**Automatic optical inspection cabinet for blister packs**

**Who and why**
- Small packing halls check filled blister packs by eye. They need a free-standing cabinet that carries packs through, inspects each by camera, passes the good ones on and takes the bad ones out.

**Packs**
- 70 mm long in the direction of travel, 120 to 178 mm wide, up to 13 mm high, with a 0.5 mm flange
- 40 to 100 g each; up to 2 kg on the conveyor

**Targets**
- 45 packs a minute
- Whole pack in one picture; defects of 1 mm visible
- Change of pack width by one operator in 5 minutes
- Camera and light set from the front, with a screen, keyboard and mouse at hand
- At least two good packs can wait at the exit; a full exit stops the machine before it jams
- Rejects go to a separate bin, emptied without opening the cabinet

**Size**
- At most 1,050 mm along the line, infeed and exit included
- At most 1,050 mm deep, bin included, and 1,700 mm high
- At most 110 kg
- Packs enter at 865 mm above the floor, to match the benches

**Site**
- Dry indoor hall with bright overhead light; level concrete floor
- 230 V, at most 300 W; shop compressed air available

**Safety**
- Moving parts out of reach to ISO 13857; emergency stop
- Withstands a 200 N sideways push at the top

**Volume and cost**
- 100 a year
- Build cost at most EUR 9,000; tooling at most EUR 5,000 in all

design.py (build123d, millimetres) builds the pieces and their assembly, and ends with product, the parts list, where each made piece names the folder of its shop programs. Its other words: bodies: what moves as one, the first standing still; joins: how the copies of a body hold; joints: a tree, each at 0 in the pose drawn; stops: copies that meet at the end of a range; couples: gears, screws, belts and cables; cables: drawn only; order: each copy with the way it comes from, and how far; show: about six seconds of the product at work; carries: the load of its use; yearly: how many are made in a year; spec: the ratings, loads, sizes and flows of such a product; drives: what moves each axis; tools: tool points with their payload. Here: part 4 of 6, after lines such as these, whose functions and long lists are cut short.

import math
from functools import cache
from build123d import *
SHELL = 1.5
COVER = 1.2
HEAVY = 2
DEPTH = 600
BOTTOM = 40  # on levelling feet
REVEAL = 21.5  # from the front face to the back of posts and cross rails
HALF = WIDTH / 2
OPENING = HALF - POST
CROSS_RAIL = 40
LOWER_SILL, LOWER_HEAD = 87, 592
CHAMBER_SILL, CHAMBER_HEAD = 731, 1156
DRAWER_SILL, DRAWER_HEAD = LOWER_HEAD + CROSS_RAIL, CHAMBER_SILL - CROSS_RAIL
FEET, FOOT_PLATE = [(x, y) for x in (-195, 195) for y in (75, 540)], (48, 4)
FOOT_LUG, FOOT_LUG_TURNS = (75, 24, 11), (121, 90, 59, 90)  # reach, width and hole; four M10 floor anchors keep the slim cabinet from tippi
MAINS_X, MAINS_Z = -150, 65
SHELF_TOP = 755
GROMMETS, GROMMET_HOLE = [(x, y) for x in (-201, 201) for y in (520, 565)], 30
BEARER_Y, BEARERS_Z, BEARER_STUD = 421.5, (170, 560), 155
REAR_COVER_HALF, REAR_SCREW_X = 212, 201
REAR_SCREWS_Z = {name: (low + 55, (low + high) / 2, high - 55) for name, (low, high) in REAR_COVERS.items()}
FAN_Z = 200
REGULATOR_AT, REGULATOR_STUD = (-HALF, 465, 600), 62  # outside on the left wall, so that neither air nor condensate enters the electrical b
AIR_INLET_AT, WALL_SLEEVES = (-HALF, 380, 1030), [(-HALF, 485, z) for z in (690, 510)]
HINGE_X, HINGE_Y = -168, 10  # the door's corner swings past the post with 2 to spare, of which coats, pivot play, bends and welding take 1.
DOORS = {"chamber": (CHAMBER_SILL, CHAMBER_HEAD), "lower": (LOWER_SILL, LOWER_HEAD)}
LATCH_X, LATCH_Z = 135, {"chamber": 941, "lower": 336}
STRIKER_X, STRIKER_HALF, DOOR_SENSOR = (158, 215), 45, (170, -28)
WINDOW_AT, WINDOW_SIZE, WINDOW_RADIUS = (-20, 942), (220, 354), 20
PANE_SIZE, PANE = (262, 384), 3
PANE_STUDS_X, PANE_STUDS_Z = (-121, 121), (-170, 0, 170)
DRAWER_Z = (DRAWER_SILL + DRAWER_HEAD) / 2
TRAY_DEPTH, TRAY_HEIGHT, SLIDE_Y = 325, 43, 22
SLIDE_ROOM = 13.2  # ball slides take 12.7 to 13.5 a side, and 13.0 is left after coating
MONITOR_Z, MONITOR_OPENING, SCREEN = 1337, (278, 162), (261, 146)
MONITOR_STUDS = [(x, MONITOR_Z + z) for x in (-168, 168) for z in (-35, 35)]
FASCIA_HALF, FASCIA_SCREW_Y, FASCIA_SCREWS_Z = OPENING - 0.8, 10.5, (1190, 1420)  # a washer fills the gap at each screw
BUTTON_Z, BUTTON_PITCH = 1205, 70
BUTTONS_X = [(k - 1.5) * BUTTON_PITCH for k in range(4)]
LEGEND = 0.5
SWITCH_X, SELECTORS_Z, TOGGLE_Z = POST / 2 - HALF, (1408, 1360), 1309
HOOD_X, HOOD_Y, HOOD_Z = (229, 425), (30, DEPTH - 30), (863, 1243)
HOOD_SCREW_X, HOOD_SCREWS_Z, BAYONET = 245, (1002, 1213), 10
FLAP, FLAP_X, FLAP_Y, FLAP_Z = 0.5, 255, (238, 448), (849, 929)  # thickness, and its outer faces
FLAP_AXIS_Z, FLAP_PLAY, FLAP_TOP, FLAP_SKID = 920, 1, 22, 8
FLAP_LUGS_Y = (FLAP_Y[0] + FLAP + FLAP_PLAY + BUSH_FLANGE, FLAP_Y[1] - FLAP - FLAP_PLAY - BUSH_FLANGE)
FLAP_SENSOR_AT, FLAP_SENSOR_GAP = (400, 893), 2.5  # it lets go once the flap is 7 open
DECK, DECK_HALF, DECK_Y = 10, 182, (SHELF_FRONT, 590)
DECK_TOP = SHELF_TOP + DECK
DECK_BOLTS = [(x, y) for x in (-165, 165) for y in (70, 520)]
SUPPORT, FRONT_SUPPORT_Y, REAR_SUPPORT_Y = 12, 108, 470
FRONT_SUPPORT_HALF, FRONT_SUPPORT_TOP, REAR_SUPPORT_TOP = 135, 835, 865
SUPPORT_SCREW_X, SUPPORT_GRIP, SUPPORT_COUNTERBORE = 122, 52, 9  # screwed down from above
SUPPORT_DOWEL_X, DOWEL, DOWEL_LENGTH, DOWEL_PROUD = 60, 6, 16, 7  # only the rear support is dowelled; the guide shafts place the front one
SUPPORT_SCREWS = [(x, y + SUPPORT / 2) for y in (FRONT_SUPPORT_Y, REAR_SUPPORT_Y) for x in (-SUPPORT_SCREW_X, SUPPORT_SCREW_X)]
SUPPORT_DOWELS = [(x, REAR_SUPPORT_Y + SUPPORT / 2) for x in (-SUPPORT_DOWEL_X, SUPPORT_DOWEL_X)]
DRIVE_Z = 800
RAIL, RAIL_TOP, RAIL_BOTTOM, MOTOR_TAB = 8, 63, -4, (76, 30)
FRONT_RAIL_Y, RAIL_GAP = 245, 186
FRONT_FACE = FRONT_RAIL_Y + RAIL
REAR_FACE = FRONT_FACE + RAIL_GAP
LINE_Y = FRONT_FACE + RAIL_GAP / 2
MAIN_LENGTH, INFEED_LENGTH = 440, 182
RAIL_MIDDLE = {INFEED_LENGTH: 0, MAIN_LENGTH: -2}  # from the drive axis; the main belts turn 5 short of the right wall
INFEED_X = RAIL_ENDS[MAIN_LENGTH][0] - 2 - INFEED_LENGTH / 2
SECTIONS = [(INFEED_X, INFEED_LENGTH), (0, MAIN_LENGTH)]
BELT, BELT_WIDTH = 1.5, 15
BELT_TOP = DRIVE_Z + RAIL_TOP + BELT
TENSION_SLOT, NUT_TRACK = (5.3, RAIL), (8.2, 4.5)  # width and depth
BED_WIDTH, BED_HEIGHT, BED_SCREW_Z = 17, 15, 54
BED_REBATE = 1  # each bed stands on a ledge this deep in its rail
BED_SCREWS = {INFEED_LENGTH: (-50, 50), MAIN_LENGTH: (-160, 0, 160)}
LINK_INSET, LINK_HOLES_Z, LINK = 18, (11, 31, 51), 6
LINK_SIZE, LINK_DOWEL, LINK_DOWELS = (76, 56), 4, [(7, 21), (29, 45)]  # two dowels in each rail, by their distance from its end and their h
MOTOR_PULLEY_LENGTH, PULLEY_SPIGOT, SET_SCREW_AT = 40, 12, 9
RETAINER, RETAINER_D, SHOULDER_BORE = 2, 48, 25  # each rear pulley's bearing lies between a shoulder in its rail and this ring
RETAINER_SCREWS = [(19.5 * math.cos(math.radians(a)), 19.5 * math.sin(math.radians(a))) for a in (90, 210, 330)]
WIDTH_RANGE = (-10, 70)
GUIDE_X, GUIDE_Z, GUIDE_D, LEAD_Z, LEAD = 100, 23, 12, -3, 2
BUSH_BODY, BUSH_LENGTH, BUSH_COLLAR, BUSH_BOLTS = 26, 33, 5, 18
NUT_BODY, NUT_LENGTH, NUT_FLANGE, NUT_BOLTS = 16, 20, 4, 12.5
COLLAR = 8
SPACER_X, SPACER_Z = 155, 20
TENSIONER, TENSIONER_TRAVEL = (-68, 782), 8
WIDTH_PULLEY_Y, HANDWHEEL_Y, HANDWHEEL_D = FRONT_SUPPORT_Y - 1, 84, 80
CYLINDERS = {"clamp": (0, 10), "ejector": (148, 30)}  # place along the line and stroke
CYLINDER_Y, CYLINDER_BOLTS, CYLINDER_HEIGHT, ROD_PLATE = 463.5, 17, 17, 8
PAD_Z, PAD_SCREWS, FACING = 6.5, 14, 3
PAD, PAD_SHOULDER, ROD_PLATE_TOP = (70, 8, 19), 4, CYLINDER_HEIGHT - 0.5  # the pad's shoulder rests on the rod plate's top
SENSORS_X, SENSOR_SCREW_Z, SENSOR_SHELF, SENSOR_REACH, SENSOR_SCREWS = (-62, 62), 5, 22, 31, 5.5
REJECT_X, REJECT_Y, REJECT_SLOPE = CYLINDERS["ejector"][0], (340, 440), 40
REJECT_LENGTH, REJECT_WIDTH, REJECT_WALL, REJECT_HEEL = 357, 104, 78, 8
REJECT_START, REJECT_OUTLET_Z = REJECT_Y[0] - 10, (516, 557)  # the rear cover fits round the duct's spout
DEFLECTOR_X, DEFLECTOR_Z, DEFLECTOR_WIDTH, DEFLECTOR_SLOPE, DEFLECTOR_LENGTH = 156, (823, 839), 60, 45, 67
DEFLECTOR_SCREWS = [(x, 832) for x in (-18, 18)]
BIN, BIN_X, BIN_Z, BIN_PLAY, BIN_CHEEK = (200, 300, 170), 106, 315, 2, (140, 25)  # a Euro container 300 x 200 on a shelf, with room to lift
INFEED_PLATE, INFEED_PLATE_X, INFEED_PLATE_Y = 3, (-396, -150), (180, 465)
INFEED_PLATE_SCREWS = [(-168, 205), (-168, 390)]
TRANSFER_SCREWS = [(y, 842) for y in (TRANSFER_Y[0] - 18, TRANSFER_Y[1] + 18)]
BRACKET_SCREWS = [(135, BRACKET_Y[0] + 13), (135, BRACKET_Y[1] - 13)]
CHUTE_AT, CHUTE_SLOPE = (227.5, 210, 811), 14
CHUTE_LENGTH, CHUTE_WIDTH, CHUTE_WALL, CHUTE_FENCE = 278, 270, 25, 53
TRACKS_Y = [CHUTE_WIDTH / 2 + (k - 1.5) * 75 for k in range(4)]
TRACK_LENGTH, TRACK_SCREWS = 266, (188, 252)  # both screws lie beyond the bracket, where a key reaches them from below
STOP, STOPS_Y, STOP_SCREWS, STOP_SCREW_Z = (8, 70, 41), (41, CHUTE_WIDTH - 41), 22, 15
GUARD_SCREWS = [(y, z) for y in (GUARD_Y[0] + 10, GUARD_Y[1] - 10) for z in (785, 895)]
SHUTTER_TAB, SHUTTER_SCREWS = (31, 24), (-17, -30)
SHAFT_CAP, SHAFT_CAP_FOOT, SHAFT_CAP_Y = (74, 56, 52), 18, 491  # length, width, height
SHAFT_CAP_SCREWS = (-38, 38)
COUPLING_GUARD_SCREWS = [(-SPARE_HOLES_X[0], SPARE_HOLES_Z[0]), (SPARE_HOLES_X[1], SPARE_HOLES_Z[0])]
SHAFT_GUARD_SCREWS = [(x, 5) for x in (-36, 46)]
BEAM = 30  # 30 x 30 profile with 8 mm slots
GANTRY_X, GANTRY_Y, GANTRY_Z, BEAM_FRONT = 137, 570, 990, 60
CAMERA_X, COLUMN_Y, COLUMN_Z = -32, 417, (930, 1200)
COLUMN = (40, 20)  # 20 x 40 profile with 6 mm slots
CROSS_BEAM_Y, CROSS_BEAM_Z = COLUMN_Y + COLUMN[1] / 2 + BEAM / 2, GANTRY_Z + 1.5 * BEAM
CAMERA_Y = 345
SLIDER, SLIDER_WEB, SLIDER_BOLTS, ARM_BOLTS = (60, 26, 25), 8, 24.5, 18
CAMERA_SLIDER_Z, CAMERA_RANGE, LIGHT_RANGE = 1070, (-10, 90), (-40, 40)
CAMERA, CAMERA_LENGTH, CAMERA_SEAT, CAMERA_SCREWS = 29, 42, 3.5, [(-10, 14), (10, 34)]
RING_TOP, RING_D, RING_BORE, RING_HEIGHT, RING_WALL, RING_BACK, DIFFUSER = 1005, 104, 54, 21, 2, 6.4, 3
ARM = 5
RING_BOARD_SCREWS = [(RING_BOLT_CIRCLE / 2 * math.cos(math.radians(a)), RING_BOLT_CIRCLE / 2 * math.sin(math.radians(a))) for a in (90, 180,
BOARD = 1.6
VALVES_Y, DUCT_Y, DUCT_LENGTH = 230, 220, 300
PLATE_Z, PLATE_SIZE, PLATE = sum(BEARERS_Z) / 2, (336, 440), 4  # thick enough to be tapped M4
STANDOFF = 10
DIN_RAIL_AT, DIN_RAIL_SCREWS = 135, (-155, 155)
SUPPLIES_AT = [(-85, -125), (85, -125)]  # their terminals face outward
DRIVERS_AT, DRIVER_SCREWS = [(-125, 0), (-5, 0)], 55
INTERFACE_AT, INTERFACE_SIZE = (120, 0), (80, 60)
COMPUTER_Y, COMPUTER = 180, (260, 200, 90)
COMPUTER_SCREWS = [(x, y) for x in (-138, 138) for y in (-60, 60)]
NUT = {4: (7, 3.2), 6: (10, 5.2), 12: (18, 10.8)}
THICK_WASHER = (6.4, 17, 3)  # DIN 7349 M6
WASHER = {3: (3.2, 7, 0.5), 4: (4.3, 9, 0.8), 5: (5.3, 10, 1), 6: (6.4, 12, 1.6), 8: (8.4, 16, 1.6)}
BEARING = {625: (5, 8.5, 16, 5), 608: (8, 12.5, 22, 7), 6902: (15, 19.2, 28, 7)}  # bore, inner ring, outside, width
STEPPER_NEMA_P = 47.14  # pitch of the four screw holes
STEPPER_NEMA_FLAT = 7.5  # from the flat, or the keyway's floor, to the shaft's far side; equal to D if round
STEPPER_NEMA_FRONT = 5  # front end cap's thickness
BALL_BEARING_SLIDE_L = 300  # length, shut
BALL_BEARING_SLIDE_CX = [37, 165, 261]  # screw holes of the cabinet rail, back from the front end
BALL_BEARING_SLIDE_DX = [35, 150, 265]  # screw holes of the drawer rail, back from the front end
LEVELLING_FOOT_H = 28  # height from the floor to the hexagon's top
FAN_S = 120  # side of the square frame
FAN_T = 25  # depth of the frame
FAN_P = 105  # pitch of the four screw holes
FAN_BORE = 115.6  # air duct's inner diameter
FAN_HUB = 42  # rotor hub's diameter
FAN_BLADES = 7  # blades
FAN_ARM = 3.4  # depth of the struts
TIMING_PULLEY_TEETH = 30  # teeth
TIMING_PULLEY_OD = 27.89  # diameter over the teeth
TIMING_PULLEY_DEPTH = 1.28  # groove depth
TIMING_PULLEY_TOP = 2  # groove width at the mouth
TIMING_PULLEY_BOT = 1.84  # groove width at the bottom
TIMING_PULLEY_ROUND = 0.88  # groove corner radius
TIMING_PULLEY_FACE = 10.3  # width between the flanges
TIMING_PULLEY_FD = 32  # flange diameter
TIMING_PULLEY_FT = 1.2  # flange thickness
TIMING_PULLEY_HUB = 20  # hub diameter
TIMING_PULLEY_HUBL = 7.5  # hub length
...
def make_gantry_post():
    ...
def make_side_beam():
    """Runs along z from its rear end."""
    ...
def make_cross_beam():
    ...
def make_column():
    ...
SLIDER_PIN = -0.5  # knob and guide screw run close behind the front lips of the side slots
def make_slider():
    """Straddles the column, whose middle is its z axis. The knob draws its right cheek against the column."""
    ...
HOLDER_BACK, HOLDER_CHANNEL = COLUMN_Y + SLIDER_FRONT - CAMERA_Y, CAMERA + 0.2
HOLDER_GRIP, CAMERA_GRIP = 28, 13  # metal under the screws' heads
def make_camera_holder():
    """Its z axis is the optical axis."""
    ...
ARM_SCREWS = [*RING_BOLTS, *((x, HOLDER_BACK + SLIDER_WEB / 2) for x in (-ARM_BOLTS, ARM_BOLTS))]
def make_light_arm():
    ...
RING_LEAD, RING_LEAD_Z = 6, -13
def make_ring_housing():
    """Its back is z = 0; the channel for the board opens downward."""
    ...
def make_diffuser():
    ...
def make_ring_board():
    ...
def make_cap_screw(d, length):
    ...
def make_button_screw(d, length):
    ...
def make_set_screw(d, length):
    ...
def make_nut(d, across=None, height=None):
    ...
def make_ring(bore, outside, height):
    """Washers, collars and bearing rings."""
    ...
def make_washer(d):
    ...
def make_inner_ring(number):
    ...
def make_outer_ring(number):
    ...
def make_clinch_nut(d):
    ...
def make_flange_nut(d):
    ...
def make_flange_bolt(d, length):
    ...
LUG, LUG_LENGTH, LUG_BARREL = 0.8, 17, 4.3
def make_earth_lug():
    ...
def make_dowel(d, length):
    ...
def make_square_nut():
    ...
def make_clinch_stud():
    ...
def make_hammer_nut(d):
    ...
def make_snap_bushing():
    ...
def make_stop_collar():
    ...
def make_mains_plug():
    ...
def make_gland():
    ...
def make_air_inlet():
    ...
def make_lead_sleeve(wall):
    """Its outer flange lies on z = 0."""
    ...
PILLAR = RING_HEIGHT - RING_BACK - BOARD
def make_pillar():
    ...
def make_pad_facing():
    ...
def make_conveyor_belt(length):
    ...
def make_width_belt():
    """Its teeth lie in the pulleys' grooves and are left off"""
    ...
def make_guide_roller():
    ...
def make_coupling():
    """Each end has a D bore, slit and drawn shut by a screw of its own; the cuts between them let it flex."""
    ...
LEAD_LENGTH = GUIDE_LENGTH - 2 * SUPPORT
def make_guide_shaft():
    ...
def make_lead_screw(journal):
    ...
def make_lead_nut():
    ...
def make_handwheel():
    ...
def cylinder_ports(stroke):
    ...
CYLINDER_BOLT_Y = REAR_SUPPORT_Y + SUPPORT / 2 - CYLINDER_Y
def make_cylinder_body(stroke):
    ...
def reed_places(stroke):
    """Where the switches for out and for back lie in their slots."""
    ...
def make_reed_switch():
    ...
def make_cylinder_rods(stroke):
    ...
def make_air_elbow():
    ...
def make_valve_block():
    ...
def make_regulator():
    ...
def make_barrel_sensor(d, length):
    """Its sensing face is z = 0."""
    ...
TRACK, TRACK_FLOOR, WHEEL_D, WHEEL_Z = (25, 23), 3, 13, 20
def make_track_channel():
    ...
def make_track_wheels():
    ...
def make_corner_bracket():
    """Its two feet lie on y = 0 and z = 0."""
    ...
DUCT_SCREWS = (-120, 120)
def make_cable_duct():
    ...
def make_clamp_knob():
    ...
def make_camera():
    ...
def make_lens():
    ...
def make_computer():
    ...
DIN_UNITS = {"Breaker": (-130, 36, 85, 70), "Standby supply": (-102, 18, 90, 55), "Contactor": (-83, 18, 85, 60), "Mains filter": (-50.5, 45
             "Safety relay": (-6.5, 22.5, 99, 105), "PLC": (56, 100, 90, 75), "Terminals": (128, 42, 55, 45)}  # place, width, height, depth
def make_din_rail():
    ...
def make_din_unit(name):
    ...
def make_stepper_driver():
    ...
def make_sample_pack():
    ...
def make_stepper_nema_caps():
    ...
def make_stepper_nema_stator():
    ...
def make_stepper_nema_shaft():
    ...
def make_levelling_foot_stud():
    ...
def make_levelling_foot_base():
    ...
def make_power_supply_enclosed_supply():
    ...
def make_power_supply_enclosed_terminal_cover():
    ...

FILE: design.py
def make_fan_rotor():
    low, high = FAN_ARM + 0.4, FAN_T - 0.5
    tall, tip = high - low - 0.8, FAN_BORE / 2 - 0.012 * FAN_S - 0.1
    with BuildPart() as blade:
        for r, lean in ((FAN_HUB / 2 - 0.6, 48), (tip + 2, 28)):
            c, s = math.cos(math.radians(lean)), math.sin(math.radians(lean))
            half = tall / s / 2 * 0.94
            with BuildSketch(Plane((r, 0, (low + high) / 2), (0, c, s), (1, 0, 0))):
                with BuildLine():
                    ThreePointArc((-half, 0), (0, half * 0.14 + 0.5 + FAN_S / 150), (half, 0))
                    ThreePointArc((half, 0), (0, half * 0.14), (-half, 0))
                make_face()
        loft()
        with Locations((0, 0, (low + high) / 2)):
            Cylinder(tip, high - low, mode=Mode.INTERSECT)
    with BuildPart() as rotor:
        with Locations((0, 0, (low + high) / 2)):
            Cylinder(FAN_HUB / 2, high - low)
        fillet(rotor.edges().group_by(Axis.Z)[-1], FAN_HUB * 0.04)
        for k in range(FAN_BLADES):
            add(blade.part.rotate(Axis.Z, 360 / FAN_BLADES * k))
    return rotor.part


def make_timing_pulley_pulley():
    with BuildSketch() as groove:
        Polygon((0.3, TIMING_PULLEY_TOP / 2), (-TIMING_PULLEY_DEPTH, TIMING_PULLEY_BOT / 2), (-TIMING_PULLEY_DEPTH, -TIMING_PULLEY_BOT / 2), (0.3, -TIMING_PULLEY_TOP / 2), align=None)
        fillet(groove.vertices().sort_by(Axis.X)[:2], TIMING_PULLEY_ROUND)
    with BuildPart() as pulley:
        with Locations((0, 0, TIMING_PULLEY_HUBL)):
            Cylinder(TIMING_PULLEY_OD / 2 - TIMING_PULLEY_DEPTH - 0.4, TIMING_PULLEY_L - TIMING_PULLEY_HUBL, align=(Align.CENTER, Align.CENTER, Align.MIN))
        with Locations((0, 0, TIMING_PULLEY_HUBL), (0, 0, TIMING_PULLEY_L - TIMING_PULLEY_FT)):
            Cylinder(TIMING_PULLEY_FD / 2, TIMING_PULLEY_FT, align=(Align.CENTER, Align.CENTER, Align.MIN))
        Cylinder(TIMING_PULLEY_HUB / 2, TIMING_PULLEY_HUBL, align=(Align.CENTER, Align.CENTER, Align.MIN))
        Cylinder(TIMING_PULLEY_BORE / 2, 3 * TIMING_PULLEY_L, mode=Mode.SUBTRACT)
        if TIMING_PULLEY_KEYW:
            with Locations((TIMING_PULLEY_BORE / 4 + TIMING_PULLEY_KEYH / 2, 0, 0)):
                Box(TIMING_PULLEY_BORE / 2 + TIMING_PULLEY_KEYH, TIMING_PULLEY_KEYW, 3 * TIMING_PULLEY_L, mode=Mode.SUBTRACT)
        for turn in (0, 90):  # threaded holes for the set screws
            with Locations(Location((0, 0, TIMING_PULLEY_HUBL / 2), (0, 0, turn)) * Location((0, 0, 0), (0, 90, 0))):
                Cylinder(TIMING_PULLEY_SCREW / 2 + 0.03, TIMING_PULLEY_HUB, align=(Align.CENTER, Align.CENTER, Align.MIN), mode=Mode.SUBTRACT)
        with BuildSketch(Plane.XY.offset(TIMING_PULLEY_HUBL + TIMING_PULLEY_FT)):
            Circle(TIMING_PULLEY_OD / 2)
            Circle(TIMING_PULLEY_OD / 2 - TIMING_PULLEY_DEPTH - 0.4, mode=Mode.SUBTRACT)
            with PolarLocations(TIMING_PULLEY_OD / 2, TIMING_PULLEY_TEETH):
                add(groove.sketch, mode=Mode.SUBTRACT)
        extrude(amount=TIMING_PULLEY_FACE)
    return pulley.part


def make_timing_pulley_set_screws():
    with BuildPart() as screws:
        for turn, start in ((0, TIMING_PULLEY_BORE / 2 + TIMING_PULLEY_KEYH), (90, TIMING_PULLEY_BORE / 2)):  # one bears on the key, if any, the other on the shaft
            with BuildSketch(Plane(Location((0, 0, TIMING_PULLEY_HUBL / 2), (0, 0, turn)) * Location((start, 0, 0), (0, 90, 0)))):
                Circle(TIMING_PULLEY_SCREW / 2)
            extrude(amount=TIMING_PULLEY_SCREWL)
            with BuildSketch(Plane(Location((0, 0, TIMING_PULLEY_HUBL / 2), (0, 0, turn)) * Location((start + TIMING_PULLEY_SCREWL, 0, 0), (0, 90, 0)))):
                RegularPolygon(TIMING_PULLEY_SOCKET / 2, 6, major_radius=False)
            extrude(amount=-TIMING_PULLEY_SCREWL / 2, mode=Mode.SUBTRACT)
    return screws.part


def make_weld_stud_stud():
    up = (Align.CENTER, Align.CENTER, Align.MIN)
    with BuildPart() as stud:
        Cylinder(WELD_STUD_FLANGE / 2, WELD_STUD_H, align=up)
        chamfer(stud.edges().group_by(Axis.Z)[-1], 0.25 * WELD_STUD_H)
        Cylinder(WELD_STUD_M / 2 - 0.33 * WELD_STUD_PITCH, 2, align=up)  # plain neck, where the rolled thread runs out
        with Locations((0, 0, 2)):
            Cylinder(WELD_STUD_M / 2, WELD_STUD_L - 2, align=up)  # the thread, at its major diameter
        chamfer(stud.edges().group_by(Axis.Z)[-1], 0.6 * WELD_STUD_PITCH)
    return stud.part

def make_external_circlip_ring():
    inner = EXTERNAL_CIRCLIP_GROOVE / 2  # it sits on the groove's floor
    across = EXTERNAL_CIRCLIP_GAP / 2 + EXTERNAL_CIRCLIP_WIDE / 2  # from the middle to a plier hole
    with BuildPart() as ring:
        with BuildSketch() as flat:
            with Locations((0, 0.2 * EXTERNAL_CIRCLIP_B)):
                Circle(inner + 0.8 * EXTERNAL_CIRCLIP_B)  # off centre: the ring thins towards its lugs
            with Locations((-across, -0.6 * inner), (across, -0.6 * inner)):
                Rectangle(EXTERNAL_CIRCLIP_WIDE, inner + EXTERNAL_CIRCLIP_LUG, align=(Align.CENTER, Align.MAX))
            Circle(inner + EXTERNAL_CIRCLIP_LUG, mode=Mode.INTERSECT)
            Circle(inner, mode=Mode.SUBTRACT)
            Rectangle(EXTERNAL_CIRCLIP_GAP, inner + 2 * EXTERNAL_CIRCLIP_LUG, align=(Align.CENTER, Align.MAX), mode=Mode.SUBTRACT)
            fillet(flat.vertices(), 0.15 * EXTERNAL_CIRCLIP_B)
            down = math.sqrt((inner + EXTERNAL_CIRCLIP_LUG - EXTERNAL_CIRCLIP_HOLE) ** 2 - across**2)
            with Locations((-across, -down), (across, -down)):
                Circle(EXTERNAL_CIRCLIP_HOLE / 2, mode=Mode.SUBTRACT)  # for the pliers
        extrude(amount=EXTERNAL_CIRCLIP_T)
    return ring.part


# Places


def copies(shape, places):
    return [place * shape for place in places]


def lifted(places, z):
    """The same places, moved along their own z axes."""
    return [place * Pos(0, 0, z) for place in places]


def around(places, points, way=UP):
    """A place at each point of each of the given places."""
    return [place * at(point, way) for place in places for point in points]


def upright(point, way):
    """A place that faces front or back with its y axis up."""
    return at(point, way, EAST if way == FRONT else WEST)


HERE = Location()
SIDES = ((-1, EAST, WEST), (1, WEST, EAST))  # side, inward, outward
ON_FEET = [at((*foot, BOTTOM)) for foot in FEET]
FOOT_PLACES = [Location((*foot, LEVELLING_FOOT_H), (0, 0, turn)) for foot, turn in zip(FEET, FOOT_LUG_TURNS)]
GLAND, AIR_INLET = at((MAINS_X, DEPTH, MAINS_Z), BACK), at(AIR_INLET_AT, WEST)
DOWNHILL = Vector(BACK).rotate(Axis.X, -REJECT_SLOPE)
REJECT_SLIDE = at((REJECT_X, REJECT_START, SHELF_TOP - HEAVY - REJECT_HEEL * DOWNHILL.Y), tuple(Vector(EAST).cross(DOWNHILL)), tuple(DOWNHILL)) * Pos(REJECT_LENGTH / 2, 0)
ALONG_LID = (WALL_MOUTH - WALL_PEAK).normalized()
REJECT_LID = REJECT_SLIDE * at(tuple((WALL_PEAK + WALL_MOUTH) / 2), tuple(ALONG_LID.cross(Vector(BACK))), tuple(ALONG_LID))
REJECT_SENSOR = REJECT_LID * at((0, 0, 0), DOWN)
BIN_PLACE = Pos(BIN_X, DEPTH + COVER + BIN[1] / 2 + 2 * BIN_PLAY, BIN_Z)
GUARD_BOLTS = [at((-HALF, *p), WEST) for p in GUARD_SCREWS]
TRANSFER_BOLTS = [at((HALF, *p), EAST) for p in TRANSFER_SCREWS]
PLUG = at((-40, 770, 19.5), WEST)
REAR_SCREWS = [at((x, DEPTH, z), BACK) for row in REAR_SCREWS_Z.values() for x in (-REAR_SCREW_X, REAR_SCREW_X) for z in row]
FASCIA_SCREWS = [at((side * OPENING, FASCIA_SCREW_Y, z), inward) for side, inward, _ in SIDES for z in FASCIA_SCREWS_Z]
PIVOTS = [at((HINGE_X, HINGE_Y, z), way) for ends in DOORS.values() for z, way in zip(ends, (UP, DOWN))]
LATCHES = [at((LATCH_X, 0, z), FRONT) for z in LATCH_Z.values()]
DOOR_SENSORS = [at((DOOR_SENSOR[0], REVEAL, z + DOOR_SENSOR[1]), FRONT) for z in LATCH_Z.values()]
PANE_STUDS = [at((WINDOW_AT[0] + x, COVER, WINDOW_AT[1] + z), BACK) for x in PANE_STUDS_X for z in PANE_STUDS_Z]
BONDS = {  # what has an earth strap: the piece the strap comes from, the y of both studs, their height and their way
    "Chamber door-1": ("Left liner-1", COVER, REVEAL, LATCH_Z["chamber"], BACK),
    "Lower door-1": ("Left liner-1", COVER, REVEAL, LATCH_Z["lower"], BACK),
    "Fascia-1": ("Left liner-1", SHELL, REVEAL, 1265, BACK),
    "Lower rear cover-1": ("Left side-1", DEPTH, DEPTH - SHELL, 620, FRONT),
    "Upper rear cover-1": ("Left side-1", DEPTH, DEPTH - SHELL, 1300, FRONT),
}
EARTH_STUDS = [*(at((-164, y, z), way, DOWN) for _, y, _, z, way in BONDS.values()), *(at((SWITCH_X, y, z), way, DOWN) for _, _, y, z, way in BONDS.values()),
               at((-195, BEARER_Y, BEARERS_Z[1]), FRONT, DOWN)]  # the last takes the mains earth
EARTH_LUGS = lifted(EARTH_STUDS, WELD_STUD_H + NUT[4][1])
BRACKET_STUDS = [at((x, SHELL, z), BACK) for x, z in MONITOR_STUDS]
REGULATOR = at(REGULATOR_AT, WEST, FRONT)
REGULATOR_STUDS = around([REGULATOR], [(x, 0, 0) for x in (-REGULATOR_STUD, REGULATOR_STUD)])
MONITOR = at((0, SHELL, MONITOR_Z), FRONT)
LEGENDS = [at((x, 0, BUTTON_Z), FRONT) for x in BUTTONS_X]
BUTTONS = lifted(LEGENDS, LEGEND)
SELECTORS = [at((SWITCH_X, 0, z), FRONT) for z in SELECTORS_Z]
TOGGLE = at((SWITCH_X, 0, TOGGLE_Z), FRONT)
SLIDES = [at((side * OPENING, SLIDE_Y, DRAWER_Z), inward, FRONT) for side, inward, _ in SIDES]
SLIDE_SCREWS = around(SLIDES, [(-x, 0, 0) for x in BALL_BEARING_SLIDE_CX[::2]])
TRAY_SCREWS = around(SLIDES, [(-x, 0, SLIDE_ROOM) for x in BALL_BEARING_SLIDE_DX[::2]], DOWN)
TRAY_FLOOR = DRAWER_Z - TRAY_HEIGHT / 2 + COVER
HOOD_SCREWS = [at((HOOD_SCREW_X, y, z), way) for y, way in zip(HOOD_Y, (FRONT, BACK)) for z in HOOD_SCREWS_Z]
LUGS = [*(Location((HALF, y, z), (turn, 0, 0)) for y, turn in ((HOOD_Y[0] + COVER, 0), (HOOD_Y[1] - COVER, 180)) for z in HOOD_SCREWS_Z),
        *(Location((HALF, y, FLAP_AXIS_Z), (turn, 0, 0)) for y, turn in zip(FLAP_LUGS_Y, (0, 180)))]
FLAP_PIVOTS = [at((HOOD_SCREW_X, y, FLAP_AXIS_Z), way) for y, way in zip(FLAP_LUGS_Y, (FRONT, BACK))]
FLAP_SENSOR = at((HALF, *FLAP_SENSOR_AT), EAST)
FLAP_SENSOR_FACE = FLAP_SENSOR * Pos(0, 0, FLAP_X - FLAP - FLAP_SENSOR_GAP - HALF)
FAN = at((0, DEPTH - FAN_T, FAN_Z), BACK)
FAN_SCREWS = around([FAN], [(x, y, 0) for x in span(FAN_P) for y in span(FAN_P)])
PANEL = at((0, BEARER_Y - PLATE, PLATE_Z), FRONT)
SUPPLY_BOLTS = around([PANEL], [(*p, -PLATE) for p in SUPPLY_SCREWS], DOWN)  # they enter 1.5 of the 2 that the supply allows
PANEL_STUDS = [at((x, BEARER_Y + SHELL, z), FRONT) for z in BEARERS_Z for x in (-BEARER_STUD, BEARER_STUD)]
SUPPLIES = [PANEL * Location(p, 180 * (p[0] < 0)) for p in SUPPLIES_AT]
COMPUTER_FEET = [at((x, COMPUTER_Y + y, BOTTOM)) for x, y in COMPUTER_SCREWS]

STRANDS = [(x, length, face, way) for face, way in ((FRONT_FACE, BACK), (REAR_FACE, FRONT)) for x, length in SECTIONS]  # infeed and main, front then rear
IDLERS = [at((x + u, face, DRIVE_Z + v), way) for x, length, face, way in STRANDS for u, v in idler_centres(length)]
SNUBS = [k for k in range(len(IDLERS)) if k % 4 > 1]
IDLERS.append(at((TENSIONER[0], FRONT_SUPPORT_Y, TENSIONER[1]), FRONT))
IDLER_BEARINGS = around(IDLERS, [(0, 0, IDLER_SEAT), (0, 0, IDLER_SEAT + BEARING[625][3])])
BEDS = [upright((x + RAIL_MIDDLE[length], face - way[1] * BED_REBATE, DRIVE_Z + BED_SCREW_Z), way) for x, length, face, way in STRANDS]
BED_SCREW_PLACES = [around([bed], [(u, 0, BED_WIDTH - 3) for u in BED_SCREWS[strand[1]]]) for bed, strand in zip(BEDS, STRANDS)]
BELTS = [Pos(x, face + 1 if way == BACK else face - 1 - BELT_WIDTH, DRIVE_Z) for x, _, face, way in STRANDS]
ROLLERS = [[at((x + u, face - way[1] * RAIL / 2, DRIVE_Z + RAIL_TOP)) for u in roller_row(length, way == FRONT)] for x, length, face, way in STRANDS]
MOTORS = [at((x, FRONT_RAIL_Y, DRIVE_Z), BACK, DOWN) for x, _ in SECTIONS]
MOTOR_PULLEYS = lifted(MOTORS, RAIL)
REAR_PULLEYS = [at((x, REAR_FACE, DRIVE_Z), FRONT, DOWN) for x, _ in SECTIONS]
REAR_BEARINGS = lifted(REAR_PULLEYS, -RAIL)
RETAINERS = [upright((x, REAR_FACE + RAIL, DRIVE_Z), BACK) for x, _ in SECTIONS]
LINKS = [upright((sum(LINK_X) / 2, y, DRIVE_Z + LINK_HOLES_Z[1]), way) for y, way in ((FRONT_RAIL_Y, FRONT), (REAR_FACE + RAIL, BACK))]
DEFLECTOR = Pos(DEFLECTOR_X, FRONT_FACE, 0)
DRIVE_GUARDS = [Pos(INFEED_X, y, DRIVE_Z) for y in (FRONT_FACE, REAR_FACE)]
SHAFT_GUARD_BOLTS = around(DRIVE_GUARDS[1:], [(x, 0, z) for x, z in SHAFT_GUARD_SCREWS], BACK)
SHAFT_CAP_PLACE = Pos(INFEED_X, SHAFT_CAP_Y, DECK_TOP + INFEED_PLATE)
BUSHES = [at((x, FRONT_FACE, DRIVE_Z + GUIDE_Z), FRONT) for x in (-GUIDE_X, GUIDE_X)]
LEAD_NUTS = [at((x, FRONT_FACE, DRIVE_Z + LEAD_Z), FRONT) for x in (-GUIDE_X, GUIDE_X)]
LEAD_START = FRONT_SUPPORT_Y + SUPPORT
LEAD_SCREWS = [at((x, LEAD_START, DRIVE_Z + LEAD_Z), BACK) for x in (-GUIDE_X, GUIDE_X)]
LEAD_BEARINGS = around(LEAD_SCREWS, [(0, 0, -BEARING[608][3]), (0, 0, LEAD_LENGTH)])
WIDTH_PULLEYS = lifted(LEAD_SCREWS, WIDTH_PULLEY_Y - TIMING_PULLEY_L - LEAD_START)
COLLARS_Y = (FRONT_FACE - NUT_LENGTH + WIDTH_RANGE[0] - COLLAR, FRONT_FACE + NUT_FLANGE + WIDTH_RANGE[1])
COLLARS = [at((GUIDE_X, y, DRIVE_Z + LEAD_Z), BACK, UP) for y in COLLARS_Y]
HANDWHEEL = at((GUIDE_X, HANDWHEEL_Y, DRIVE_Z + LEAD_Z), FRONT)
SPACERS = [at((x, REAR_FACE + RAIL, DRIVE_Z + SPACER_Z), BACK) for x in (-SPACER_X, SPACER_X)]
CLAMP, EJECTOR = [Pos(x, CYLINDER_Y, REAR_SUPPORT_TOP) for x, _ in CYLINDERS.values()]
CLAMP_STROKE, EJECTOR_STROKE = [stroke for _, stroke in CYLINDERS.values()]
PADS = around([CLAMP, EJECTOR], [(0, -ROD_PLATE - 0.5, PAD_Z)], FRONT)
ELBOWS = [place * at(port, UP, WEST) for place, stroke in ((CLAMP, CLAMP_STROKE), (EJECTOR, EJECTOR_STROKE)) for port in cylinder_ports(stroke)]
SENSOR_BRACKETS = [Pos(x, REAR_FACE, DRIVE_Z) for x in SENSORS_X]
SENSORS = around(SENSOR_BRACKETS, [(0, -SENSOR_REACH, SENSOR_SHELF)])
CHUTE = Location(CHUTE_AT, (0, CHUTE_SLOPE, 0))
TRACKS = around([CHUTE], [(0, y, HEAVY) for y in TRACKS_Y])
TRACK_BOLTS = around(TRACKS, [(x, 0, -HEAVY) for x in TRACK_SCREWS], DOWN)
CHUTE_STOPS = [CHUTE * at((CHUTE_LENGTH - HEAVY, y, STOP_SCREW_Z), WEST, FRONT) for y in STOPS_Y]

POSTS = [at((x, GANTRY_Y, DECK_TOP)) for x in (-GANTRY_X, GANTRY_X)]
POST_BOLTS = lifted(POSTS, GANTRY_Z + BEAM - DECK_TOP)
CORNERS = [Pos(x, GANTRY_Y - BEAM / 2, GANTRY_Z) for x in (-GANTRY_X, GANTRY_X)]
CORNER_BOLTS = [corner * place for corner in CORNERS for place in (at((0, -18, 0), DOWN, BACK), at((0, 0, -18), FRONT, UP))]
CROSS_BOLTS = [at((x, CROSS_BEAM_Y, GANTRY_Z + BEAM), UP, BACK) for x in (-GANTRY_X, GANTRY_X)]
VALVE_BOLTS = [at((-GANTRY_X, VALVES_Y + y, GANTRY_Z + BEAM), UP, BACK) for y in (-38, 38)]
DUCT_BOLTS = [at((GANTRY_X, DUCT_Y + y, GANTRY_Z + BEAM), UP, BACK) for y in DUCT_SCREWS]
COLUMN_BOLTS = [at((CAMERA_X + x, COLUMN_Y + COLUMN[1] / 2, CROSS_BEAM_Z), BACK, UP) for x in span(COLUMN[0] / 2)]
LIGHT_SLIDER_Z, STOP_RADIUS = RING_TOP - SLIDER[2], WASHER[5][1] / 2
STOPS_Z = (LIGHT_SLIDER_Z + LIGHT_RANGE[0] - STOP_RADIUS, RING_TOP + ARM + LIGHT_RANGE[1] + STOP_RADIUS, CAMERA_SLIDER_Z + SLIDER[2] + CAMERA_RANGE[1] + STOP_RADIUS)
COLUMN_STOPS = [at((CAMERA_X + COLUMN[0] / 4, COLUMN_Y - COLUMN[1] / 2, z), FRONT, UP) for z in STOPS_Z]
SLIDERS = [Pos(CAMERA_X, COLUMN_Y, z) for z in (CAMERA_SLIDER_Z, LIGHT_SLIDER_Z)]
HOLDER = Pos(CAMERA_X, CAMERA_Y, CAMERA_SLIDER_Z)
RING = Pos(CAMERA_X, CAMERA_Y, RING_TOP)
RING_BOARD = RING * at((0, 0, -RING_BACK), DOWN)
PILLARS = around([RING_BOARD], [(*p, BOARD) for p in RING_BOARD_SCREWS])
FLIP = Rot(180, 0, 0)


def behind(places, depth):
    """The places on the far side of a wall that thick, facing away."""
    return [place * FLIP for place in lifted(places, -depth)]


if __name__ == "__main__":
    assembly = Compound(children=[
        HERE * make_base(),  # Base-1
        HERE * make_left_side(),  # Left side-1
        HERE * make_right_side(),  # Right side-1
        HERE * make_front_frame(),  # Front frame-1
        HERE * make_roof(),  # Roof-1
        HERE * make_left_liner(),  # Left liner-1
        HERE * make_right_liner(),  # Right liner-1
        *copies(make_cross_rail(), [at((0, REVEAL, z - CROSS_RAIL / 2), FRONT) for z in (LOWER_SILL, DRAWER_SILL, CHAMBER_SILL)]),  # Cross rail
        HERE * make_shelf(),  # Shelf-1
        REJECT_SLIDE * make_reject_slide(),  # Reject slide-1
        REJECT_LID * make_reject_lid(),  # Reject lid-1
        REJECT_SENSOR * Pos(0, 0, 5.5) * make_barrel_sensor(12, 40),  # Reject sensor-1
        *copies(make_nut(12, 17, 4), [REJECT_SENSOR, *behind([REJECT_SENSOR], SHELL)]),  # Reject sensor nut
        *copies(make_bearer(), [at((0, BEARER_Y, z), BACK) for z in BEARERS_Z]),  # Bearer
        *copies(make_slide_carrier(), [at((side * OPENING, SLIDE_Y + BALL_BEARING_SLIDE_L / 2, DRAWER_Z), outward, FRONT) for side, _, outward in SIDES]),  # Slide carrier
        *copies(make_striker(), [at((0, REVEAL + HEAVY, z), FRONT) for z in LATCH_Z.values()]),  # Striker
        *copies(make_hood_lug(), LUGS),  # Hood lug
        *copies(make_foot_plate(), lifted(ON_FEET, HEAVY)),  # Foot plate
        *copies(make_nut(12, 19, 10), lifted(ON_FEET, HEAVY + FOOT_PLATE[1])),  # Foot weld nut
        *copies(make_nut(8, 14, 6.5), [at((*bolt, SHELF_TOP - HEAVY), DOWN) for bolt in DECK_BOLTS]),  # Deck weld nut
        *copies(make_clinch_nut(4), behind(REAR_SCREWS, SHELL) + behind(FASCIA_SCREWS, SHELL) + behind(SLIDE_SCREWS, SHELL) + behind(TRAY_SCREWS, COVER) + behind(COMPUTER_FEET, 0)),  # Clinch nut
        *copies(make_clinch_nut(5), behind(PIVOTS, SHELL)),  # Pivot nut
        *copies(make_clinch_nut(5), behind(HOOD_SCREWS, COVER + HEAVY) + behind(FLAP_PIVOTS, HEAVY)),  # Lug nut
        *copies(make_clinch_nut(4), behind(GUARD_BOLTS + TRANSFER_BOLTS, SHELL)),  # Wall nut
        *copies(make_clinch_stud(), PANEL_STUDS),  # Plate stud
        *copies(make_clinch_stud(), lifted(REGULATOR_STUDS, -SHELL)),  # Regulator stud
        *copies(make_nut(6), lifted(REGULATOR_STUDS, 2)),  # Regulator nut
        *copies(make_weld_stud_stud(), PANE_STUDS + BRACKET_STUDS),  # Weld stud
        *copies(make_flange_nut(4), lifted(PANE_STUDS, PANE + SHELL) + lifted(BRACKET_STUDS, SHELL)),  # Stud nut
        *copies(make_weld_stud_stud(), EARTH_STUDS),  # Earth stud
        *copies(make_nut(4), lifted(EARTH_STUDS, WELD_STUD_H)),  # Earth nut
        *copies(make_earth_lug(), EARTH_LUGS),  # Earth lug
        *copies(make_flange_nut(4), lifted(EARTH_LUGS, LUG)),  # Earth lock nut
        *copies(make_levelling_foot_stud(), FOOT_PLACES),  # Foot stud
        *copies(make_levelling_foot_base(), FOOT_PLACES),  # Foot base
        *copies(make_nut(12), behind(ON_FEET, 0)),  # Foot lock nut
        GLAND * make_gland(),  # Gland-1
        GLAND * Pos(0, 0, -HEAVY) * FLIP * make_nut(16, 22, 5),  # Gland nut-1
        AIR_INLET * make_air_inlet(),  # Air inlet-1
        AIR_INLET * Pos(0, 0, -SHELL) * FLIP * make_nut(14, 17, 4),  # Air inlet nut-1
        *copies(make_snap_bushing(), [at((*grommet, SHELF_TOP)) for grommet in GROMMETS]),  # Grommet
        PLUG * make_mains_plug(),  # Mains plug-1
        REGULATOR * make_regulator(),  # Regulator-1
        *copies(make_lead_sleeve(SHELL), [at(p, WEST) for p in WALL_SLEEVES]),  # Wall sleeve

        PANEL * make_electrical_plate(),  # Electrical plate-1
        *copies(make_washer(6), lifted(PANEL_STUDS, SHELL + PLATE)),  # Plate washer
        *copies(make_nut(6), lifted(PANEL_STUDS, SHELL + PLATE + WASHER[6][2])),  # Plate nut
        PANEL * Pos(0, DIN_RAIL_AT) * make_din_rail(),  # DIN rail-1
        *copies(make_button_screw(4, 6), around([PANEL], [(*p, 1) for p in PLATE_TAPS[:2]])),  # Rail screw
        PANEL * Pos(DIN_UNITS["Breaker"][0], DIN_RAIL_AT) * make_din_unit("Breaker"),  # Breaker-1
        PANEL * Pos(DIN_UNITS["Standby supply"][0], DIN_RAIL_AT) * make_din_unit("Standby supply"),  # Standby supply-1
        PANEL * Pos(DIN_UNITS["Contactor"][0], DIN_RAIL_AT) * make_din_unit("Contactor"),  # Contactor-1
        PANEL * Pos(DIN_UNITS["Mains filter"][0], DIN_RAIL_AT) * make_din_unit("Mains filter"),  # Mains filter-1
        PANEL * Pos(DIN_UNITS["Motor fuse"][0], DIN_RAIL_AT) * make_din_unit("Motor fuse"),  # Motor fuse-1
        PANEL * Pos(DIN_UNITS["Safety relay"][0], DIN_RAIL_AT) * make_din_unit("Safety relay"),  # Safety relay-1
        PANEL * Pos(DIN_UNITS["PLC"][0], DIN_RAIL_AT) * make_din_unit("PLC"),  # PLC-1
        PANEL * Pos(DIN_UNITS["Terminals"][0], DIN_RAIL_AT) * make_din_unit("Terminals"),  # Terminals-1
        *copies(make_power_supply_enclosed_supply(), SUPPLIES),  # Power supply
        *copies(make_power_supply_enclosed_terminal_cover(), SUPPLIES),  # Terminal cover
        *copies(make_washer(3), SUPPLY_BOLTS),  # Supply washer
        *copies(make_button_screw(3, 6), lifted(SUPPLY_BOLTS, WASHER[3][2])),  # Supply screw
        *copies(make_stepper_driver(), around([PANEL], [(*p, 0) for p in DRIVERS_AT])),  # Stepper driver
        *copies(make_button_screw(4, 8), around([PANEL], [(*p, 4) for p in PLATE_TAPS[2:]])),  # Driver screw
        *copies(make_ring(3, 4.2, STANDOFF), around([PANEL], [(*p, -PLATE) for p in STANDOFFS])),  # Standoff
        PANEL * Pos(*INTERFACE_AT, STANDOFF - PLATE) * make_interface_board(),  # Interface board-1
        *copies(make_button_screw(3, 6), around([PANEL], [(*p, STANDOFF - PLATE + BOARD) for p in STANDOFFS])),  # Board screw
        Pos(0, COMPUTER_Y, BOTTOM + HEAVY) * make_computer(),  # Computer-1
        *copies(make_button_screw(4, 6), lifted(COMPUTER_FEET, HEAVY + 2)),  # Computer screw

        Pos(0, 0, SHELF_TOP) * make_deck(),  # Deck-1
        *copies(make_cap_screw(8, 20), [at((*bolt, DECK_TOP)) for bolt in DECK_BOLTS]),  # Deck bolt
        Pos(0, FRONT_SUPPORT_Y, DRIVE_Z) * make_front_support(),  # Front support-1
        Pos(0, REAR_SUPPORT_Y, DRIVE_Z) * make_rear_support(),  # Rear support-1
        *copies(make_cap_screw(5, 60), [Pos(*screw, DECK_TOP + SUPPORT_GRIP) for screw in SUPPORT_SCREWS]),  # Support screw
        *copies(make_dowel(DOWEL, DOWEL_LENGTH), [Pos(*dowel, DECK_TOP + DOWEL_PROUD - DOWEL_LENGTH) for dowel in SUPPORT_DOWELS]),  # Dowel
        Pos(INFEED_X, FRONT_RAIL_Y, DRIVE_Z) * make_infeed_front_rail(),  # Infeed front rail-1
        Pos(0, FRONT_RAIL_Y, DRIVE_Z) * make_main_front_rail(),  # Main front rail-1
        Pos(INFEED_X, REAR_FACE, DRIVE_Z) * make_infeed_rear_rail(),  # Infeed rear rail-1
        Pos(0, REAR_FACE, DRIVE_Z) * make_main_rear_rail(),  # Main rear rail-1
        *copies(make_link_plate(), LINKS),  # Link plate
        *copies(make_cap_screw(4, 12), around(LINKS, [(*p, LINK) for p in LINK_SCREWS])),  # Link screw
        *copies(make_dowel(LINK_DOWEL, 2 * LINK), around(LINKS, [(*p, -LINK) for p in LINK_PINS])),  # Link dowel
        *copies(make_rail_spacer(), SPACERS),  # Rail spacer
        *copies(make_ring(*THICK_WASHER), lifted(SPACERS, SPACER_LENGTH + SUPPORT)),  # Spacer washer
        *copies(make_cap_screw(6, 45), lifted(SPACERS, SPACER_LENGTH + SUPPORT + THICK_WASHER[2])),  # Spacer screw
        *copies(make_infeed_bed(), BEDS[::2]),  # Infeed bed
        *copies(make_main_bed(), BEDS[1::2]),  # Main bed
        *copies(make_cap_screw(3, 20), sum(BED_SCREW_PLACES, [])),  # Bed screw
        *copies(make_guide_roller(), sum(ROLLERS, [])),  # Guide roller
        *copies(make_idler(), IDLERS),  # Idler
        *copies(make_idler_spacer(), IDLERS),  # Idler spacer
        *copies(make_inner_ring(625), IDLER_BEARINGS),  # Idler inner ring
        *copies(make_outer_ring(625), IDLER_BEARINGS),  # Idler outer ring
        *copies(make_cap_screw(5, 25), lifted(IDLERS[:-1], IDLER_END)),  # Idler screw
        IDLERS[-1] * Pos(0, 0, IDLER_END) * make_cap_screw(5, 35),  # Tensioner screw-1
        IDLERS[-1] * Pos(0, 0, -SUPPORT) * FLIP * make_flange_nut(5),  # Tensioner nut-1
        *copies(make_square_nut(), behind([IDLERS[k] for k in SNUBS], RAIL - NUT_TRACK[1])),  # Tension nut
        *copies(make_conveyor_belt(INFEED_LENGTH), BELTS[::2]),  # Infeed belt
        *copies(make_conveyor_belt(MAIN_LENGTH), BELTS[1::2]),  # Main belt
        *copies(make_stepper_nema_caps(), MOTORS),  # Motor caps
        *copies(make_stepper_nema_stator(), MOTORS),  # Motor stator
        *copies(make_stepper_nema_shaft(), MOTORS),  # Motor shaft
        *copies(make_cap_screw(5, 12), around(MOTORS, [(x, y, -STEPPER_NEMA_FRONT) for x in span(STEPPER_NEMA_P) for y in span(STEPPER_NEMA_P)], DOWN)),  # Motor screw
        *copies(make_motor_pulley(), MOTOR_PULLEYS),  # Motor pulley
        *copies(make_set_screw(4, 6), around(MOTOR_PULLEYS, [(0, STEPPER_NEMA_FLAT + 2, SET_SCREW_AT)], BACK)),  # Pulley set screw
        *copies(make_coupling(), lifted(MOTOR_PULLEYS, COUPLING_AT)),  # Coupling
        *copies(make_cross_shaft(), MOTOR_PULLEYS),  # Cross shaft
        *copies(make_rear_pulley(), REAR_PULLEYS),  # Rear pulley
        *copies(make_inner_ring(6902), REAR_BEARINGS),  # Pulley inner ring
        *copies(make_outer_ring(6902), REAR_BEARINGS),  # Pulley outer ring
        *copies(make_external_circlip_ring(), behind(REAR_BEARINGS, 0)),  # Circlip
        *copies(make_bearing_retainer(), RETAINERS),  # Bearing retainer
        *copies(make_button_screw(3, 8), around(RETAINERS, [(*p, RETAINER) for p in RETAINER_SCREWS])),  # Retainer screw
        *copies(make_guide_shaft(), [at((x, FRONT_SUPPORT_Y, DRIVE_Z + GUIDE_Z), BACK) for x in (-GUIDE_X, GUIDE_X)]),  # Guide shaft

        *copies(make_set_screw(4, 6), [at((x, FRONT_SUPPORT_Y + SUPPORT / 2, FRONT_SUPPORT_TOP)) for x in (-GUIDE_X, GUIDE_X)]),  # Shaft set screw
        *copies(make_guide_bush(), BUSHES),  # Guide bush
        *copies(make_cap_screw(4, 12), around(BUSHES, [(x, 0, -BUSH_COLLAR) for x in (-BUSH_BOLTS, BUSH_BOLTS)], DOWN)),  # Bush screw
        LEAD_SCREWS[0] * make_lead_screw(34),  # Left lead screw-1
        LEAD_SCREWS[1] * make_lead_screw(58),  # Right lead screw-1
        LEAD_NUTS[0] * make_lead_nut(),  # Left lead nut-1
        LEAD_NUTS[1] * make_lead_nut(),  # Right lead nut-1
        *copies(make_cap_screw(3, 10), around(LEAD_NUTS, [(x, 0, -NUT_FLANGE) for x in (-NUT_BOLTS, NUT_BOLTS)], DOWN)),  # Flange screw
        *copies(make_inner_ring(608), LEAD_BEARINGS),  # Screw inner ring
        *copies(make_outer_ring(608), LEAD_BEARINGS),  # Screw outer ring
        *copies(make_stop_collar(), COLLARS),  # Stop collar
        *copies(make_set_screw(4, 4), around(COLLARS, [(0, 9, COLLAR / 2)], BACK)),  # Collar screw
        *copies(make_timing_pulley_pulley(), WIDTH_PULLEYS),  # Width pulley
        *copies(make_timing_pulley_set_screws(), WIDTH_PULLEYS),  # Width pulley screws
        Pos(0, WIDTH_PULLEY_Y - TIMING_PULLEY_FT - TIMING_PULLEY_FACE / 2 - 4.5, DRIVE_Z + LEAD_Z) * make_width_belt(),  # Width belt-1
        HANDWHEEL * make_handwheel(),  # Handwheel-1
        HANDWHEEL * at((0, 10, 8), BACK) * make_set_screw(4, 6),  # Handwheel screw-1
        CLAMP * make_cylinder_body(CLAMP_STROKE),  # Clamp cylinder-1
        CLAMP * make_cylinder_rods(CLAMP_STROKE),  # Clamp rods-1
        EJECTOR * make_cylinder_body(EJECTOR_STROKE),  # Ejector cylinder-1
        EJECTOR * make_cylinder_rods(EJECTOR_STROKE),  # Ejector rods-1
        *copies(make_reed_switch(), around([CLAMP], reed_places(CLAMP_STROKE))),  # Clamp switch
        *copies(make_reed_switch(), around([EJECTOR], reed_places(EJECTOR_STROKE))),  # Ejector switch
        *copies(make_cap_screw(3, 25), around([CLAMP, EJECTOR], [(x, CYLINDER_BOLT_Y, CYLINDER_HEIGHT) for x in (-CYLINDER_BOLTS, CYLINDER_BOLTS)])),  # Cylinder screw
        *copies(make_pad(), PADS),  # Pad
        *copies(make_cap_screw(3, 10), around(PADS, [(x, 0, PAD[1] - 3.5) for x in (-PAD_SCREWS, PAD_SCREWS)])),  # Pad screw
        PADS[0] * Pos(0, 0, PAD[1]) * make_pad_facing(),  # Pad facing-1
        DEFLECTOR * make_reject_deflector(),  # Reject deflector-1
        *copies(make_button_screw(4, 8), around([DEFLECTOR], [(x, SHELL, z) for x, z in DEFLECTOR_SCREWS], BACK)),  # Deflector screw
        *copies(make_air_elbow(), ELBOWS),  # Air elbow
        *copies(make_sensor_bracket(), SENSOR_BRACKETS),  # Sensor bracket
        *copies(make_cap_screw(3, 10), around(SENSOR_BRACKETS, [(x, -HEAVY, SENSOR_SCREW_Z) for x in (-SENSOR_SCREWS, SENSOR_SCREWS)], FRONT)),  # Bracket screw
        *copies(make_barrel_sensor(8, 35), lifted(SENSORS, 25)),  # Photo sensor
        *copies(make_nut(8, 13, 4), SENSORS + behind(SENSORS, HEAVY)),  # Photo sensor nut
        Pos(0, 0, DECK_TOP) * make_infeed_plate(),  # Infeed plate-1
        DRIVE_GUARDS[0] * make_coupling_guard(),  # Coupling guard-1
        *copies(make_button_screw(3, 8), around(DRIVE_GUARDS[:1], [(x, SHELL, z) for x, z in COUPLING_GUARD_SCREWS], BACK)),  # Coupling guard screw
        DRIVE_GUARDS[1] * make_shaft_guard(),  # Shaft guard-1
        *copies(make_clinch_nut(4), behind(SHAFT_GUARD_BOLTS, SHELL)),  # Shaft guard nut
        *copies(make_cap_screw(4, 12), lifted(SHAFT_GUARD_BOLTS, RAIL)),  # Shaft guard screw
        SHAFT_CAP_PLACE * make_shaft_cap(),  # Shaft cap-1
        *copies(make_button_screw(4, 6), around([SHAFT_CAP_PLACE], [(x, 0, SHELL) for x in SHAFT_CAP_SCREWS])),  # Shaft cap screw
        HERE * make_entry_guard(),  # Entry guard-1
        *copies(make_button_screw(4, 6), lifted(GUARD_BOLTS, HEAVY)),  # Guard screw
        HERE * make_shutter(),  # Shutter-1
        *copies(make_button_screw(4, 6), around(LINKS[:1], [(u, 0, LINK + SHELL) for u in SHUTTER_SCREWS])),  # Shutter screw
        HERE * make_transfer_plate(),  # Transfer plate-1
        *copies(make_button_screw(4, 6), lifted(TRANSFER_BOLTS, SHELL)),  # Transfer screw
        HERE * make_exit_flap(),  # Exit flap-1
        FLAP_SENSOR_FACE * make_barrel_sensor(12, 40),  # Flap sensor-1
        *copies(make_nut(12, 17, 4), [FLAP_SENSOR, *behind([FLAP_SENSOR], SHELL)]),  # Flap sensor nut
        Pos(0, 0, DECK_TOP) * make_chute_bracket(),  # Chute bracket-1
        *copies(make_button_screw(5, 10), [Pos(*p, DECK_TOP + t) for row, t in ((INFEED_PLATE_SCREWS, INFEED_PLATE), (BRACKET_SCREWS, HEAVY)) for p in row]),  # Deck screw
        CHUTE * make_chute(),  # Chute-1
        *copies(make_track_channel(), TRACKS),  # Roller track
        *copies(make_track_wheels(), TRACKS),  # Track wheels
        *copies(make_washer(4), TRACK_BOLTS),  # Track washer
        *copies(make_button_screw(4, 10), lifted(TRACK_BOLTS, WASHER[4][2])),  # Track screw
        *copies(make_track_nut(), lifted(TRACKS, TRACK_FLOOR)),  # Track nut
        *copies(make_chute_stop(), CHUTE_STOPS),  # Chute stop
        *copies(make_button_screw(4, 10), around(CHUTE_STOPS, [(x, 0, -HEAVY) for x in (-STOP_SCREWS, STOP_SCREWS)], DOWN)),  # Stop screw
        Pos(0, LINE_Y, BELT_TOP) * make_sample_pack(),  # Sample pack-1

        *copies(make_gantry_post(), POSTS),  # Gantry post
        *copies(make_cap_screw(8, 25), behind(POSTS, DECK)),  # Post screw
        *copies(make_side_beam(), [at((x, GANTRY_Y + BEAM / 2, GANTRY_Z + BEAM / 2), FRONT) for x in (-GANTRY_X, GANTRY_X)]),  # Side beam
        *copies(make_washer(8), POST_BOLTS),  # Beam washer
        *copies(make_cap_screw(8, 45), lifted(POST_BOLTS, WASHER[8][2])),  # Beam screw
        *copies(make_corner_bracket(), CORNERS),  # Corner bracket
        *copies(make_cap_screw(6, 10), lifted(CORNER_BOLTS, 4)),  # Corner screw
        *copies(make_hammer_nut(6), lifted(CORNER_BOLTS + CROSS_BOLTS + VALVE_BOLTS + DUCT_BOLTS, -BEAM_LIP)),  # Beam nut
        at((0, CROSS_BEAM_Y, CROSS_BEAM_Z), EAST) * make_cross_beam(),  # Cross beam-1
        *copies(make_ring(*THICK_WASHER), lifted(CROSS_BOLTS, BEAM)),  # Cross washer
        *copies(make_cap_screw(6, 40), lifted(CROSS_BOLTS, BEAM + THICK_WASHER[2])),  # Cross screw
        Pos(-GANTRY_X, VALVES_Y, GANTRY_Z + BEAM) * make_valve_block(),  # Valve block-1
        *copies(make_washer(6), lifted(VALVE_BOLTS, 20)),  # Valve washer
        *copies(make_cap_screw(6, 30), lifted(VALVE_BOLTS, 20 + WASHER[6][2])),  # Valve screw
        Pos(GANTRY_X, DUCT_Y, GANTRY_Z + BEAM) * make_cable_duct(),  # Cable duct-1
        *copies(make_button_screw(6, 8), lifted(DUCT_BOLTS, 1.5)),  # Duct screw
        Pos(CAMERA_X, COLUMN_Y, COLUMN_Z[0]) * make_column(),  # Column-1
        *copies(make_hammer_nut(5), lifted(COLUMN_BOLTS + COLUMN_STOPS, -COLUMN_LIP)),  # Column nut
        *copies(make_washer(5), COLUMN_STOPS),  # Column washer
        *copies(make_flange_bolt(5, 35), lifted(COLUMN_BOLTS, BEAM)),  # Column screw
        *copies(make_button_screw(5, 6), lifted(COLUMN_STOPS, WASHER[5][2])),  # Column stop
        *copies(make_slider(), SLIDERS),  # Slider
        *copies(make_clamp_knob(), around(SLIDERS, [(COLUMN_SLOT_DEPTH - COLUMN[0] / 2 - 20, SLIDER_PIN, SLIDER[2] / 2)], WEST)),  # Clamp knob
        *copies(make_set_screw(5, 16), around(SLIDERS, [(SLIDER[0] / 2 + 1, SLIDER_PIN, SLIDER[2] / 2)], EAST)),  # Guide screw
        HOLDER * make_camera_holder(),  # Camera holder-1
        *copies(make_cap_screw(4, 35), around([HOLDER], [(x, HOLDER_BACK - HOLDER_GRIP, SLIDER[2] / 2) for x in (-SLIDER_BOLTS, SLIDER_BOLTS)], FRONT)),  # Holder screw
        HOLDER * Pos(0, 0, CAMERA_SEAT) * make_camera(),  # Camera-1
        HOLDER * Pos(0, 0, CAMERA_SEAT) * make_lens(),  # Lens-1
        *copies(make_cap_screw(3, 16), around([HOLDER], [(x, CAMERA / 2 + CAMERA_GRIP, z) for x, z in CAMERA_SCREWS], BACK)),  # Camera screw
        RING * make_light_arm(),  # Light arm-1
        *copies(make_cap_screw(4, 10), around([RING], [(*p, ARM) for p in ARM_SCREWS])),  # Arm screw
        RING * make_ring_housing(),  # Ring housing-1
        RING_BOARD * make_ring_board(),  # Ring board-1
        *copies(make_pillar(), PILLARS),  # Ring pillar
        *copies(make_button_screw(3, 8), lifted(PILLARS, PILLAR + DIFFUSER)),  # Ring screw
        RING * at((RING_D / 2, 0, RING_LEAD_Z), EAST) * make_lead_sleeve(RING_WALL),  # Lead sleeve-1
        RING * Pos(0, 0, -RING_HEIGHT - DIFFUSER) * make_diffuser(),  # Diffuser-1

        HERE * make_fascia(),  # Fascia-1
